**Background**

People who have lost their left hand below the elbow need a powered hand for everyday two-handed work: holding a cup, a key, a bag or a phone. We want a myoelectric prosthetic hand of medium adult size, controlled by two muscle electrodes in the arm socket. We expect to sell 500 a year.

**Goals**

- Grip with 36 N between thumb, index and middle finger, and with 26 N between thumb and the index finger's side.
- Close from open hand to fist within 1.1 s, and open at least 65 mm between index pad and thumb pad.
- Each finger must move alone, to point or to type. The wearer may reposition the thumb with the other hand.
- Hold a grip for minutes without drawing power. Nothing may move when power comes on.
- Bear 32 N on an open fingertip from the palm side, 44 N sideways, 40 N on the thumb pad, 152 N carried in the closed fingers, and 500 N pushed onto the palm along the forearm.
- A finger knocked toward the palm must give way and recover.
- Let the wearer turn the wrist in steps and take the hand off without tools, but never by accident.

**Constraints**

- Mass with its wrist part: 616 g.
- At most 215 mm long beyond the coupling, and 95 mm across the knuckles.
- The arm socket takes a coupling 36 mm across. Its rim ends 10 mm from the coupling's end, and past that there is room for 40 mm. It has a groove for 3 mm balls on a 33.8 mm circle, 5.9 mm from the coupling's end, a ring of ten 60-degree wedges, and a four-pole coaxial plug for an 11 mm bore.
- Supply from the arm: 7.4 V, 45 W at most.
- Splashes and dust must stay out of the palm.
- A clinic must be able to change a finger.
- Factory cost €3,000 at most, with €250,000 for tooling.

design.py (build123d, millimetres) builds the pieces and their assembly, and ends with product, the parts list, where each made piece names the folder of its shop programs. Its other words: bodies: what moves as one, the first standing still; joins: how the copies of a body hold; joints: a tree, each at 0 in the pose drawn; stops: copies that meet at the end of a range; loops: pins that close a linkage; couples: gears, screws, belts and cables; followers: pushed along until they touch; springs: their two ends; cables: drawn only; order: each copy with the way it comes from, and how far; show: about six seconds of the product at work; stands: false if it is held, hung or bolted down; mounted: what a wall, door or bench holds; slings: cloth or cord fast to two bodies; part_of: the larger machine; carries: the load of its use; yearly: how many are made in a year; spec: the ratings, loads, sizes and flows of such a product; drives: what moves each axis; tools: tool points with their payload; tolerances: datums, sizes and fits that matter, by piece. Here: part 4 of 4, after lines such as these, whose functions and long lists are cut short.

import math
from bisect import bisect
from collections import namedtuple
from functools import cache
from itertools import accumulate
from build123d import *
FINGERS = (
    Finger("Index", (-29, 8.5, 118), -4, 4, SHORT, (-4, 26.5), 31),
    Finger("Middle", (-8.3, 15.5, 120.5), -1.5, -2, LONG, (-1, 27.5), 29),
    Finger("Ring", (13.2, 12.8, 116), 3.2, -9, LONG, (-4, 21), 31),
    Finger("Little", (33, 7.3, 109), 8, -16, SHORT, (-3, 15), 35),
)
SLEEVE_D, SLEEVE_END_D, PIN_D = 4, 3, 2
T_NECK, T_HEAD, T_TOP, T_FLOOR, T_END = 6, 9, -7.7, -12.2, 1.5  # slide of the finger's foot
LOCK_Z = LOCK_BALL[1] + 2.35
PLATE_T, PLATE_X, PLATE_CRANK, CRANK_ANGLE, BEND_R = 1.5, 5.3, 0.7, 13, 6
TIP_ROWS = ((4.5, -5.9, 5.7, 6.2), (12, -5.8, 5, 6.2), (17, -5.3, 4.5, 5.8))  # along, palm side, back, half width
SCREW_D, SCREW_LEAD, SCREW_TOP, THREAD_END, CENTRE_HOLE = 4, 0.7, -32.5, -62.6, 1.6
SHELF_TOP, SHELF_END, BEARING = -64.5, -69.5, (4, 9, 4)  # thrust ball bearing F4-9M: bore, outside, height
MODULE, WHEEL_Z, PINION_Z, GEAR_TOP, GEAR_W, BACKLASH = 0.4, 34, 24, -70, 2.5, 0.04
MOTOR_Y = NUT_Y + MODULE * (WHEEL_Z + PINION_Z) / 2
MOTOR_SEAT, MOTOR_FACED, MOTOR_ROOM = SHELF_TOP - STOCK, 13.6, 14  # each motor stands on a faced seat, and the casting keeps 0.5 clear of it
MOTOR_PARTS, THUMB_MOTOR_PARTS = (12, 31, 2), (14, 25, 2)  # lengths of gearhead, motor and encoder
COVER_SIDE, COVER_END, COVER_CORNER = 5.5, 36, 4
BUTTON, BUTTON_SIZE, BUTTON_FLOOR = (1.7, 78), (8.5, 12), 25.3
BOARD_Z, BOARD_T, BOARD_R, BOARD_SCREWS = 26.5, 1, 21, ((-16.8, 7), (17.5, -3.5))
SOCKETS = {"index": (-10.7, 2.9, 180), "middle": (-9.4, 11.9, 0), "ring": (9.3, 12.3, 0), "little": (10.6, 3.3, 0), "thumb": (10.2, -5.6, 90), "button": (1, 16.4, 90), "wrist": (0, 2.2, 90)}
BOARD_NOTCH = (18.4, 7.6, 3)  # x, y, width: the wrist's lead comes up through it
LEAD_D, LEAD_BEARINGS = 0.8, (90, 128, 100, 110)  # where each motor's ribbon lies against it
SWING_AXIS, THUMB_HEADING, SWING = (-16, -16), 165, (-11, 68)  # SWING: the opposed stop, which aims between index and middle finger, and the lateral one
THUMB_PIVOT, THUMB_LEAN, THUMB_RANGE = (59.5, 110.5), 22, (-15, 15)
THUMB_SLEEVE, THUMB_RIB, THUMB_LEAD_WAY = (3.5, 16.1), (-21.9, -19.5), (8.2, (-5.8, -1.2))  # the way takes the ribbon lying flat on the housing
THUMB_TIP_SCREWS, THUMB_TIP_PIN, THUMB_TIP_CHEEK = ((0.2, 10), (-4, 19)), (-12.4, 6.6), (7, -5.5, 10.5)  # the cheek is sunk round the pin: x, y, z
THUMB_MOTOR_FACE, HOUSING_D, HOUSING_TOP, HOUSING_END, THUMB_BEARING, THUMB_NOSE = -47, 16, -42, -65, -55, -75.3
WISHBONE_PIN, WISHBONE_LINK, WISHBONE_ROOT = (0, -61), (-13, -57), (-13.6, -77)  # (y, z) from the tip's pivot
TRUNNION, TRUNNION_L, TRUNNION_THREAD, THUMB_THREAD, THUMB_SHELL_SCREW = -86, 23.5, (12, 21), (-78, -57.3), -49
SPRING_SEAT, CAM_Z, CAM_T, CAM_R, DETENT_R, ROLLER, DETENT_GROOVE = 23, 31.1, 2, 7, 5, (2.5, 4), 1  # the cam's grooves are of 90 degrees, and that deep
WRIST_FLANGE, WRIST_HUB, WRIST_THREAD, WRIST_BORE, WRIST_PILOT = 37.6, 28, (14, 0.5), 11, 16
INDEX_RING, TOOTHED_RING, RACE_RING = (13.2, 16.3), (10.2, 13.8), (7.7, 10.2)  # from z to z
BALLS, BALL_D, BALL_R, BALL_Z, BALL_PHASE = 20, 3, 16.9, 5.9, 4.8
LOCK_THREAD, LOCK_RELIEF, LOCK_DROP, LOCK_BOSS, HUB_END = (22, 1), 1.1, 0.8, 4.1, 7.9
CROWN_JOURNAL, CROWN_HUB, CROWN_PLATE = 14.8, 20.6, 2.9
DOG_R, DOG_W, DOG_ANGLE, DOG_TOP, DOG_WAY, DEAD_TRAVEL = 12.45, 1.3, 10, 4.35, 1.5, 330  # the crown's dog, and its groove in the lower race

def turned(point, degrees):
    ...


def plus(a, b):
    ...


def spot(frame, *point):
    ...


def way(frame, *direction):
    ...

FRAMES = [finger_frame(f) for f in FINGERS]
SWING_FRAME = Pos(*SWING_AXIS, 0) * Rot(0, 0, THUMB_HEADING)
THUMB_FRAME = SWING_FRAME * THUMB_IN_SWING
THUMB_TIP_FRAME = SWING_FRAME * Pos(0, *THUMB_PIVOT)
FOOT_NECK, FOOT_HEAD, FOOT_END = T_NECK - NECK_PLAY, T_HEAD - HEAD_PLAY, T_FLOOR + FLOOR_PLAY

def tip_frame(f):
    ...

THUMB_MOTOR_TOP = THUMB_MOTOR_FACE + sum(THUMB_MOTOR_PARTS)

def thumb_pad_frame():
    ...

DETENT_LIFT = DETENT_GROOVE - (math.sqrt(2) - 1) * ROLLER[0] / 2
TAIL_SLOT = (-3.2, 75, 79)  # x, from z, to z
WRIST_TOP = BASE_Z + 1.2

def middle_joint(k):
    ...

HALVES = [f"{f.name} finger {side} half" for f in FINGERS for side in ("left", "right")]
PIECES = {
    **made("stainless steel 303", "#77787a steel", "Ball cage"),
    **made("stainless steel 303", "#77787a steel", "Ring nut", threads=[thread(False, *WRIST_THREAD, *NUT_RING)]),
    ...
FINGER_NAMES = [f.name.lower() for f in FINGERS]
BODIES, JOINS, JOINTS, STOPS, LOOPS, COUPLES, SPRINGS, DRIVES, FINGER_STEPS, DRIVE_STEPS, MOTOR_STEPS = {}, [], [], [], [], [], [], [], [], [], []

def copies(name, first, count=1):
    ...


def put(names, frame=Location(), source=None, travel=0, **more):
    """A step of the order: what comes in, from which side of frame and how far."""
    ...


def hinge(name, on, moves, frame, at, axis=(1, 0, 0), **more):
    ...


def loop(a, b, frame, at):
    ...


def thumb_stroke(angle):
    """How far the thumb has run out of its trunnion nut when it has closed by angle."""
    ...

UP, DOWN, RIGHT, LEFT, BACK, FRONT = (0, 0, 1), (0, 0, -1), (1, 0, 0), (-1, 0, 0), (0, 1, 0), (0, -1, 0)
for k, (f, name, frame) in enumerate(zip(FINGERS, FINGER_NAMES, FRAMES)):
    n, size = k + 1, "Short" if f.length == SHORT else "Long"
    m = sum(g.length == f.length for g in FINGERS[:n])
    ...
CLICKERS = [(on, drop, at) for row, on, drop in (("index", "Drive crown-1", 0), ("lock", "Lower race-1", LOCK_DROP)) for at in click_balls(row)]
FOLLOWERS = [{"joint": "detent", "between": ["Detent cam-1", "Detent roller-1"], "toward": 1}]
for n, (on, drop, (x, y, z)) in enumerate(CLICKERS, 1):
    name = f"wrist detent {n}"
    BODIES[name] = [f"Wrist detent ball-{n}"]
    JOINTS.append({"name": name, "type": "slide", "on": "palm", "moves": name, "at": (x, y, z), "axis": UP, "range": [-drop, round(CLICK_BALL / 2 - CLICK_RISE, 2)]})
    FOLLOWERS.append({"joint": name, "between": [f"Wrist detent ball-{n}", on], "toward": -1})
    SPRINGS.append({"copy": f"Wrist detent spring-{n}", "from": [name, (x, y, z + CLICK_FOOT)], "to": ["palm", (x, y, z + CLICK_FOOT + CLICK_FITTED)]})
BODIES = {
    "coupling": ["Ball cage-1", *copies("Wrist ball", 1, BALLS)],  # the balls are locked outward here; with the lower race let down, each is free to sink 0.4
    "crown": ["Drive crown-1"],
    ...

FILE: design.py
JOINS += [[a, b, "press"] for a, b in (
    *((ring, "Wrist body-1") for ring in ("Castellated ring-1", "Toothed ring-1", "Upper race-1")), ("Stop pin-1", "Rear chassis-1"), ("Trunnion pin-1", "Thumb bracket-1"),
    *((part, "Thumb drive housing-1") for part in copies("Wishbone pin", 1, 2)),
    ("Wishbone root pin-1", "Wishbone-1"), ("Wishbone link pin-1", "Wishbone-1"),
    ("Thumb tip pin-1", "Thumb tip outer half-1"), ("Thumb tip pin-1", "Thumb tip inner half-1"))]
JOINS += [["Gaiter-1", "Front chassis-1", "snap"], ["Thumb pad-1", "Thumb pad carrier-1", "overmould"]]
# Glue is retaining compound in the seats, and the button's own film. The ring nut, the nut inserts, the thumb's motor and bolt and all screws in metal take removable thread lock.
JOINS += [[a, b, "glue"] for a, b in (("Guide bush-1", "Thumb drive housing-1"), *((part, "Thumb bracket-1") for part in ("Magnet-1", *copies("Detent roller", 1, 2))), ("Program button-1", "Back cover-1"))]
UNLOCKED = -360 * LOCK_DROP / LOCK_THREAD[1]
JOINTS = [
    hinge("wrist", "coupling", "palm", Location(), (0, 0, BALL_Z), UP),  # endless with the crown, as the arm's rotator turns that; the arm's socket has the balls' outer race, and holds the crown
    hinge("wrist index", "palm", "crown", Location(), (0, 0, CROWN_PLATE), UP, range=[-DEAD_TRAVEL / 2, DEAD_TRAVEL / 2], holds_by=["Drive crown-1", "Wrist detent ball-1"]),
    {"name": "wrist lock", "type": "screw", "on": "palm", "moves": "lower race", "at": (0, 0, BALL_Z), "axis": UP, "pitch": LOCK_THREAD[1], "range": [UNLOCKED, 0],
     "after": {"wrist index": -DEAD_TRAVEL / 2}, "holds_by": ["Lower race-1", f"Wrist detent ball-{len(CLICKERS)}"]},
    *JOINTS,
    hinge("thumb swing", "palm", "thumb bracket", SWING_FRAME, (0, 0, 45), DOWN, range=list(SWING), holds_by=["Detent cam-1", "Detent roller-1"]),
    {"name": "detent", "type": "slide", "on": "palm", "moves": "detent cam", "at": (*SWING_AXIS, CAM_Z), "axis": UP, "range": [0, round(DETENT_LIFT, 2)]},
    hinge("thumb base", "thumb bracket", "trunnion", THUMB_FRAME, (0, 0, TRUNNION), range=list(THUMB_RANGE)),
    {"name": "thumb stroke", "type": "slide", "on": "trunnion", "moves": "thumb", "at": spot(THUMB_FRAME, 0, 0, THUMB_NOSE), "axis": way(THUMB_FRAME, *UP), "range": [round(thumb_stroke(a), 2) for a in THUMB_RANGE]},
    hinge("thumb screw", "thumb", "thumb screw", THUMB_FRAME, (0, 0, THUMB_BEARING + 0.6), UP),
    hinge("wishbone", "thumb bracket", "wishbone", THUMB_FRAME, (0, *WISHBONE_ROOT)),
    hinge("thumb tip", "thumb", "thumb tip", THUMB_FRAME, (0, 0, 0)),
    hinge("thumb link", "wishbone", "thumb link", THUMB_FRAME, (0, *WISHBONE_LINK)),
]
LOOPS += [loop("wishbone", "thumb", THUMB_FRAME, WISHBONE_PIN), loop("thumb link", "thumb tip", THUMB_TIP_FRAME, THUMB_TIP_PIN)]
COUPLES.append({"follows": "thumb screw", "drive": "thumb stroke", "ratio": 360 / SCREW_LEAD, "between": ["Thumb lead screw-1", "Trunnion nut-1"]})
SPRINGS.append({"copy": "Detent spring-1", "from": ["palm", (*SWING_AXIS, SPRING_SEAT)], "to": ["detent cam", (*SWING_AXIS, CAM_Z)]})
# At the limit of 1.9 A, 88 mNm on the M4 screw, greased in bronze, give 295 N, on an arm of 18 to 21.6 mm; 4.1 N m take 1.2 to 1.5 A. The nut runs at 13.4 mm/s, and stops on the brass washer 0.2 past open
DRIVES.append({"joint": "thumb base", "by": ["Thumb motor-1", "Thumb motor shaft-1"], "rated": 4.1, "peak": 5.3, "speed": 37})

T, WORLD = THUMB_FRAME, Location()
ORDER = [
    {"group": "cage", "steps": [put("Ball cage-1"), put(copies("Wrist ball", 1, BALLS), source=UP, travel=8)]},  # grease keeps the balls in
    {"group": "wrist", "steps": [
        put("Wrist body-1"), *(put(ring, source=DOWN, travel=20) for ring in ("Castellated ring-1", "Toothed ring-1", "Upper race-1")),
        *(put(copies(part, 1, len(CLICKERS)), source=DOWN, travel=18) for part in ("Wrist detent spring", "Wrist detent ball")),
        *(put(ring, source=DOWN, travel=12) for ring in ("@cage", "Lower race-1", "Drive crown-1", "Ring nut-1")), put("Coaxial socket-1", source=UP, travel=22)]},
    *FINGER_STEPS,
    {"group": "drives", "steps": [put("Front chassis-1"), *DRIVE_STEPS, *MOTOR_STEPS, put("Gear cover-1", source=DOWN, travel=20), put(copies("Gear cover screw", 1, 2), source=DOWN, travel=20)]},
    {"group": "thumb spindle", "steps": [put("Thumb lead screw-1"), put(["Thrust bearing shaft ring-5", "Thrust bearing housing ring-5"], T, UP, 10)]},
    {"group": "thumb bracket", "steps": [put("Thumb bracket-1"), put(copies("Detent roller", 1, 2), source=DOWN, travel=5), put("Magnet-1", source=DOWN, travel=6)]},
    {"group": "thumb pad", "steps": [put("Thumb pad carrier-1"), put("Thumb pad-1", THUMB_TIP_FRAME * thumb_pad_frame(), FRONT, 5)]},
    {"group": "thumb tip", "steps": [put("Thumb tip inner half-1"), put("@thumb pad", T, RIGHT, 20), put("Thumb tip outer half-1", T, RIGHT, 22), put(copies("Thumb tip screw", 1, 2), T, LEFT, 16)]},
    {"group": "thumb", "steps": [
        put("Thumb drive housing-1"), put("@thumb spindle", T, DOWN, 22), put("Thumb thrust washer-1", T, DOWN, 24), put("Guide bush-1", T, DOWN, 24), put(["Thumb motor-1", "Thumb motor shaft-1"], T, UP, 38), put("Trunnion nut-1", T, DOWN, 18),
        put("Wishbone-1", T, FRONT, 20), put("Wishbone pin-1", T, LEFT, 9), put("Wishbone pin-2", T, RIGHT, 9), put("Thumb tip link-1", T, FRONT, 12), put("Wishbone link pin-1", T, RIGHT, 16),
        put("@thumb bracket", T, (0, -0.8, -0.6), 20), put(["Wishbone root pin-1", "Trunnion pin-1"], T, RIGHT, 18), put("@thumb tip", T, UP, 14), put("Thumb tip pin-1", T, RIGHT, 20),
        put("Thumb outer shell-1", T, RIGHT, 16), put("Thumb inner shell-1", T, LEFT, 16), put("Thumb pivot sleeve-1", T, RIGHT, 22),
        put(["Thumb shell screw-1", "Thumb pivot screw-1"], T, LEFT, 10), put(["Thumb shell screw-2", "Thumb pivot screw-2"], T, RIGHT, 10)]},
    put("Rear chassis-1"), put("Thumb bolt-1", source=DOWN, travel=42), put("Stop pin-1", source=UP, travel=10), put("@wrist", source=DOWN, travel=10), put(copies("Wrist screw", 1, 3), source=UP, travel=12),
    put("Main board-1", source=UP, travel=35), put(copies("Board screw", 1, 2), source=UP, travel=10), put("Detent spring-1", source=UP, travel=35), put("Detent cam-1", source=UP, travel=30),
    put("@thumb", source=UP, travel=30), put("@drives", source=UP, travel=110), put(copies("Chassis screw", 1, 2), source=UP, travel=14),
    put("Chassis link-1", source=BACK, travel=12), put(copies("Chassis link screw", 1, 4), source=BACK, travel=12),
    put("Gaiter-1", path=[(0, 0, -COVER_END - 2), way(T, 0, 60, 150)]),  # its boot is pulled over the thumb, its band stretched up over the wrist plate, and its beads are hooked on
    put("Back cover-1", source=BACK, travel=25), put(copies("Back cover screw", 1, 2), source=BACK, travel=10), put("Program button-1", source=BACK, travel=5),
]


def grip(index, middle, ring, little, thumb, seconds=1):
    return {"move": {**{f"{name} knuckle": angle for name, angle in zip(FINGER_NAMES, (index, middle, ring, little))}, "thumb base": thumb}, "seconds": seconds}


def pad_point(k):
    return spot(middle_joint(k) * tip_frame(FINGERS[k]), 0, TIP_ROWS[1][1], 14)


def held(size, *points):
    return {"features": [{"at": at, "size": size} for at in points]}


def lead(d, finish, *points):
    return {"d": d, "finish": finish, "through": [[body, spot(frame, *at), way(frame, *heading)] for body, frame, at, heading in points]}


def into(socket, reach=2.9):
    """The end of a lead, at the mouth of one of the board's sockets."""
    x, y, bearing = SOCKETS[socket]
    return "palm", WORLD, (*plus((x, y), turned((reach, 0), bearing)), BOARD_Z + BOARD_T + 0.9), (*turned((-1, 0), bearing), 0)


def in_palm(*points):
    return [("palm", WORLD, *point) for point in points]


LEAD_DROPS = ((-24.6, 16.6, 40), (-10.8, 21.8, 40), (7.6, 21, 39), (21.5, 16.5, 33.6))  # where each leaves the gear cover's back
# Each finger motor's lead has a loop under the gear cover, long enough to plug it in with the front chassis held 30 mm clear
SERVICE_LOOPS = (
    (((-24, 11, 37.4), FRONT), ((-16, 2.9, 38.4), RIGHT), ((-7, 2.9, 38.4), RIGHT), ((-4.5, 2.9, 35.9), DOWN), ((-7, 2.9, 33.4), LEFT), ((-13.8, 2.9, 33.4), LEFT), ((-16.3, 2.9, 30.9), DOWN)),
    (((-8.5, 18, 37.2), (0.6, -1, 0)), ((-1.5, 4, 37.5), FRONT), ((-1.5, -4, 37.5), FRONT), ((-1.5, -7, 34.5), DOWN), ((-1.5, -4, 31.5), BACK), ((-1.5, 7, 31.5), BACK)),
    (((6.5, 16.5, 36), (-0.3, -1, 0)), ((3, -3, 37.5), FRONT), ((3, -6, 34.5), DOWN), ((3.5, -3, 32), BACK), ((12.5, 8.6, 32.2), RIGHT), ((15.2, 10.5, 30.3), (0, 1, -1))),
    (((22.6, 12.5, 30.6), (0.3, -1, 0)), ((24, -6, 31), FRONT), ((21.2, -8.8, 31), LEFT), ((18.4, -6, 31), BACK), ((18.2, -0.8, 30.6), BACK)),
)


def motor_lead(k):
    """Out of the encoder cap's side, down the motor's back and the gear cover's, and through its loop."""
    top, outward = MOTOR_SEAT + sum(MOTOR_PARTS[:2]) + 0.8, turned((1, 0), LEAD_BEARINGS[k])
    at = lambda r, z: (r * outward[0], MOTOR_Y + r * outward[1], z)
    way_down = (at(6.2, top), (*outward, -0.5)), (at(7.2, top - 4), DOWN), (at(7.2, SHELF_TOP + 15), DOWN)
    x, y, z = LEAD_DROPS[k]
    past_cover = ((x, y, z + 15), DOWN), ((x, y, z), DOWN)
    return lead(LEAD_D, "grey plastic", *(("palm", FRAMES[k], *point) for point in way_down), *in_palm(*past_cover, *SERVICE_LOOPS[k]), into(FINGER_NAMES[k]))


THUMB_POINT = spot(THUMB_TIP_FRAME, 0, -14, 22)
CABLES = [
    *map(motor_lead, range(4)),
    # down the inside of the thumb and through the rib's notch, in a slack loop over the swing bolt's head, and under the gear cover
    lead(LEAD_D, "grey plastic", ("thumb", T, (5.4, -3.1, THUMB_MOTOR_TOP - 1.2), (1, -0.6, -1.2)), ("thumb", T, (7.2, -3.6, THUMB_MOTOR_TOP - 7), DOWN), ("thumb", T, (7.3, -3.6, THUMB_RIB[0] - 2), DOWN),
         ("thumb", T, (6, -6.8, HOUSING_TOP + 4), (-0.2, -0.25, -1)), ("thumb", T, (3.4, -9.4, -50), (0, -0.3, -1)), ("thumb", T, (5.5, -15.5, -55.5), (0.1, -1, -0.9)), ("thumb bracket", SWING_FRAME, (0, 13, 65), (-1, -0.8, 0.5)), ("thumb bracket", SWING_FRAME, (-7, 4, 70), (-0.8, -1, 0)),
         *in_palm(((-1, -15, 60), DOWN), ((0, -14.5, 44), DOWN), ((4, -10.5, 34), (1, 1, -0.2)), ((SOCKETS["thumb"][0], -2.8, 33.2), BACK), ((SOCKETS["thumb"][0], -0.3, 30.8), DOWN)), into("thumb")),
    # the button's tail is led through the cover and plugged in at the board's back edge; the button is stuck down when the cover's screws are in
    lead(0.3, "amber plastic", *in_palm(((TAIL_SLOT[0], BUTTON_FLOOR, TAIL_SLOT[2] - 1), (0, -1, -1)), ((TAIL_SLOT[0], 23.2, TAIL_SLOT[1]), DOWN), ((TAIL_SLOT[0], 23.2, 60), DOWN), ((SOCKETS["button"][0], 23.2, 32), DOWN)), into("button", 2.3)),
    # the wrist's lead is laid aside while the board goes on, and is then led through the board's notch
    lead(1, "black rubber", *in_palm(((2, 0.5, WRIST_TOP + 1.7), (1, 0.2, 0.6)), ((12, 3.5, 23), (1, 0.5, 0)), ((*BOARD_NOTCH[:2], BOARD_Z), UP), ((14.5, 7.6, 30.4), LEFT), ((4, 11, 30.2), LEFT)), into("wrist", 3.6)),
]

product = {
    "name": "Myoelectric prosthetic hand, medium, left",
    "yearly": 500,
    "pieces": PIECES,
    "bodies": BODIES,
    "joins": JOINS,
    "joints": JOINTS,
    "loops": LOOPS,
    "couples": COUPLES,
    "followers": FOLLOWERS,
    "stops": STOPS + [{"joint": "thumb swing", "at": at, "between": ["Thumb bracket-1", "Stop pin-1"]} for at in SWING]
    + [{"joint": "wrist index", "at": side * DEAD_TRAVEL / 2, "between": ["Drive crown-1", "Lower race-1"]} for side in (1, -1)]
    + [{"joint": "wrist lock", "at": at, "between": ["Lower race-1", other]} for at, other in ((0, "Upper race-1"), (UNLOCKED, "Drive crown-1"))],
    "springs": SPRINGS,
    "slings": [["Gaiter-1", "palm", "thumb"]],
    "drives": DRIVES,
    "tools": [*({"on": f"Finger pad-{k + 1}", "at": pad_point(k), "payload_kg": 1.84} for k in range(4)), {"on": "Thumb pad-1", "at": THUMB_POINT, "payload_kg": 2.65}],  # a tripod grip of 36 N on two fingers, a key grip of 26 N
    # Electrics. VBAT: 7.4 V from the two cells in the arm's socket, 6 A at most, by the coaxial socket's lead to J1 (two pins a pole), the 5 A fuse F1 and the suppressor D1.
    # +3V3: from VBAT by U7, 60 mA, for the radio controller U1 and the five encoders.
    # Index, middle, ring, little and thumb motor: drivers U2 to U6 (4 A), sockets J2 to J6, one five-way ribbon each, which also carries its encoder's supply and pulses to U1.
    # Each driver chops its motor's current at 2.5 A (the thumb's at 1.9 A), and mirrors it into a resistor that U1 reads. By that U1 sets the grip, cuts a motor 0.2 s after it stalls,
    # and keeps the battery's current under 5 A; all five at their rated torque draw 4.7 A.
    # Nothing moves at power-up: U1 writes the five counts to its flash at the end of each move, the screws keep them true, and the bridges' inputs are pulled low until it has read them back.
    # A count is set to zero only when the wearer opens the hand fully: that drive then halts at open, and creeps on to its stop at a twentieth of its speed and a third of the current, so that its screw can't jam there.
    # After a move that lost its power, that drive only creeps, and stall current ends its travel, until its count is set again.
    # The two electrode signals come by J1, the program button by its tail and J7; the reed switch SW1 tells the thumb's position, and BZ1 beeps.
    # The screws lock themselves, so there are no brakes. The battery switch in the arm's socket cuts the drives.
    "cables": CABLES,
    "order": ORDER,
    "show": [
        grip(0, 0, 0, 0, -15, 0.4), {"move": {"thumb swing": SWING[0]}, "seconds": 0.3}, grip(33, 39, 80, 80, 4), grip(0, 0, 0, 0, -15, 0.9),
        {"move": {"thumb swing": SWING[1], "wrist": 30}, "seconds": 0.7}, grip(85, 85, 85, 85, -15), grip(55, 65, 68, 70, -15, 0.4), grip(55, 65, 68, 70, 4, 0.5), grip(0, 0, 0, 0, 0, 0.8), {"move": {"thumb swing": 0, "wrist": 0}, "seconds": 0.6},
    ],
    "tolerances": {
        "Pivot sleeve": held("js6", *((SLEEVE_END_D / 2, 0, side * (PLATE_X + 0.5)) for side in (1, -1))),
        "Lead screw": held("js6", (SCREW_D / 2, 0, GEAR_TOP - 1.5)),
        "Thumb lead screw": held("js6", (SCREW_D / 2, 0, THUMB_BEARING + 2)),
        "Knuckle": {  # the foot, from the face that bears under the slide's lips and from one of its sides
            "datums": [[T_NECK / 2 + 0.5, -2, T_TOP], [FOOT_HEAD / 2, -2, LOCK_Z]],
            "features": [{"at": [2, -2, FOOT_END], "place": 0.015}, {"at": [-FOOT_HEAD / 2, -2, LOCK_Z], "place": 0.03}],
        },
        "Wrist body": held("js7", (WRIST_HUB / 2, 0, TOOTHED_RING[0])),
        "together": [HALVES[k : k + 2] for k in range(0, len(HALVES), 2)],  # the link pin's seats are reamed in one pass, with the halves screwed together
    },
    "stands": False,
    "mounted": ["Ball cage-1"],
    "part_of": "arm prosthesis",
    "carries": [{"on": [f"{size} finger shell-{n}" for size in ("Short", "Long") for n in (1, 2)], "newtons": 152, "way": UP}],
    "spec": {
        "grams": 616, "volts": 7.4, "watts": 45,
        "loads": [
            {"on": "Finger pad-2", "newtons": 32, "way": BACK, "at": pad_point(1)}, {"on": "Finger pad-1", "newtons": 44, "way": RIGHT, "at": pad_point(0)},
            {"on": "Thumb pad-1", "newtons": 40, "way": way(SWING_FRAME, *BACK), "at": THUMB_POINT}, {"on": "Front chassis-1", "newtons": 500, "way": DOWN},
        ],
    },
}
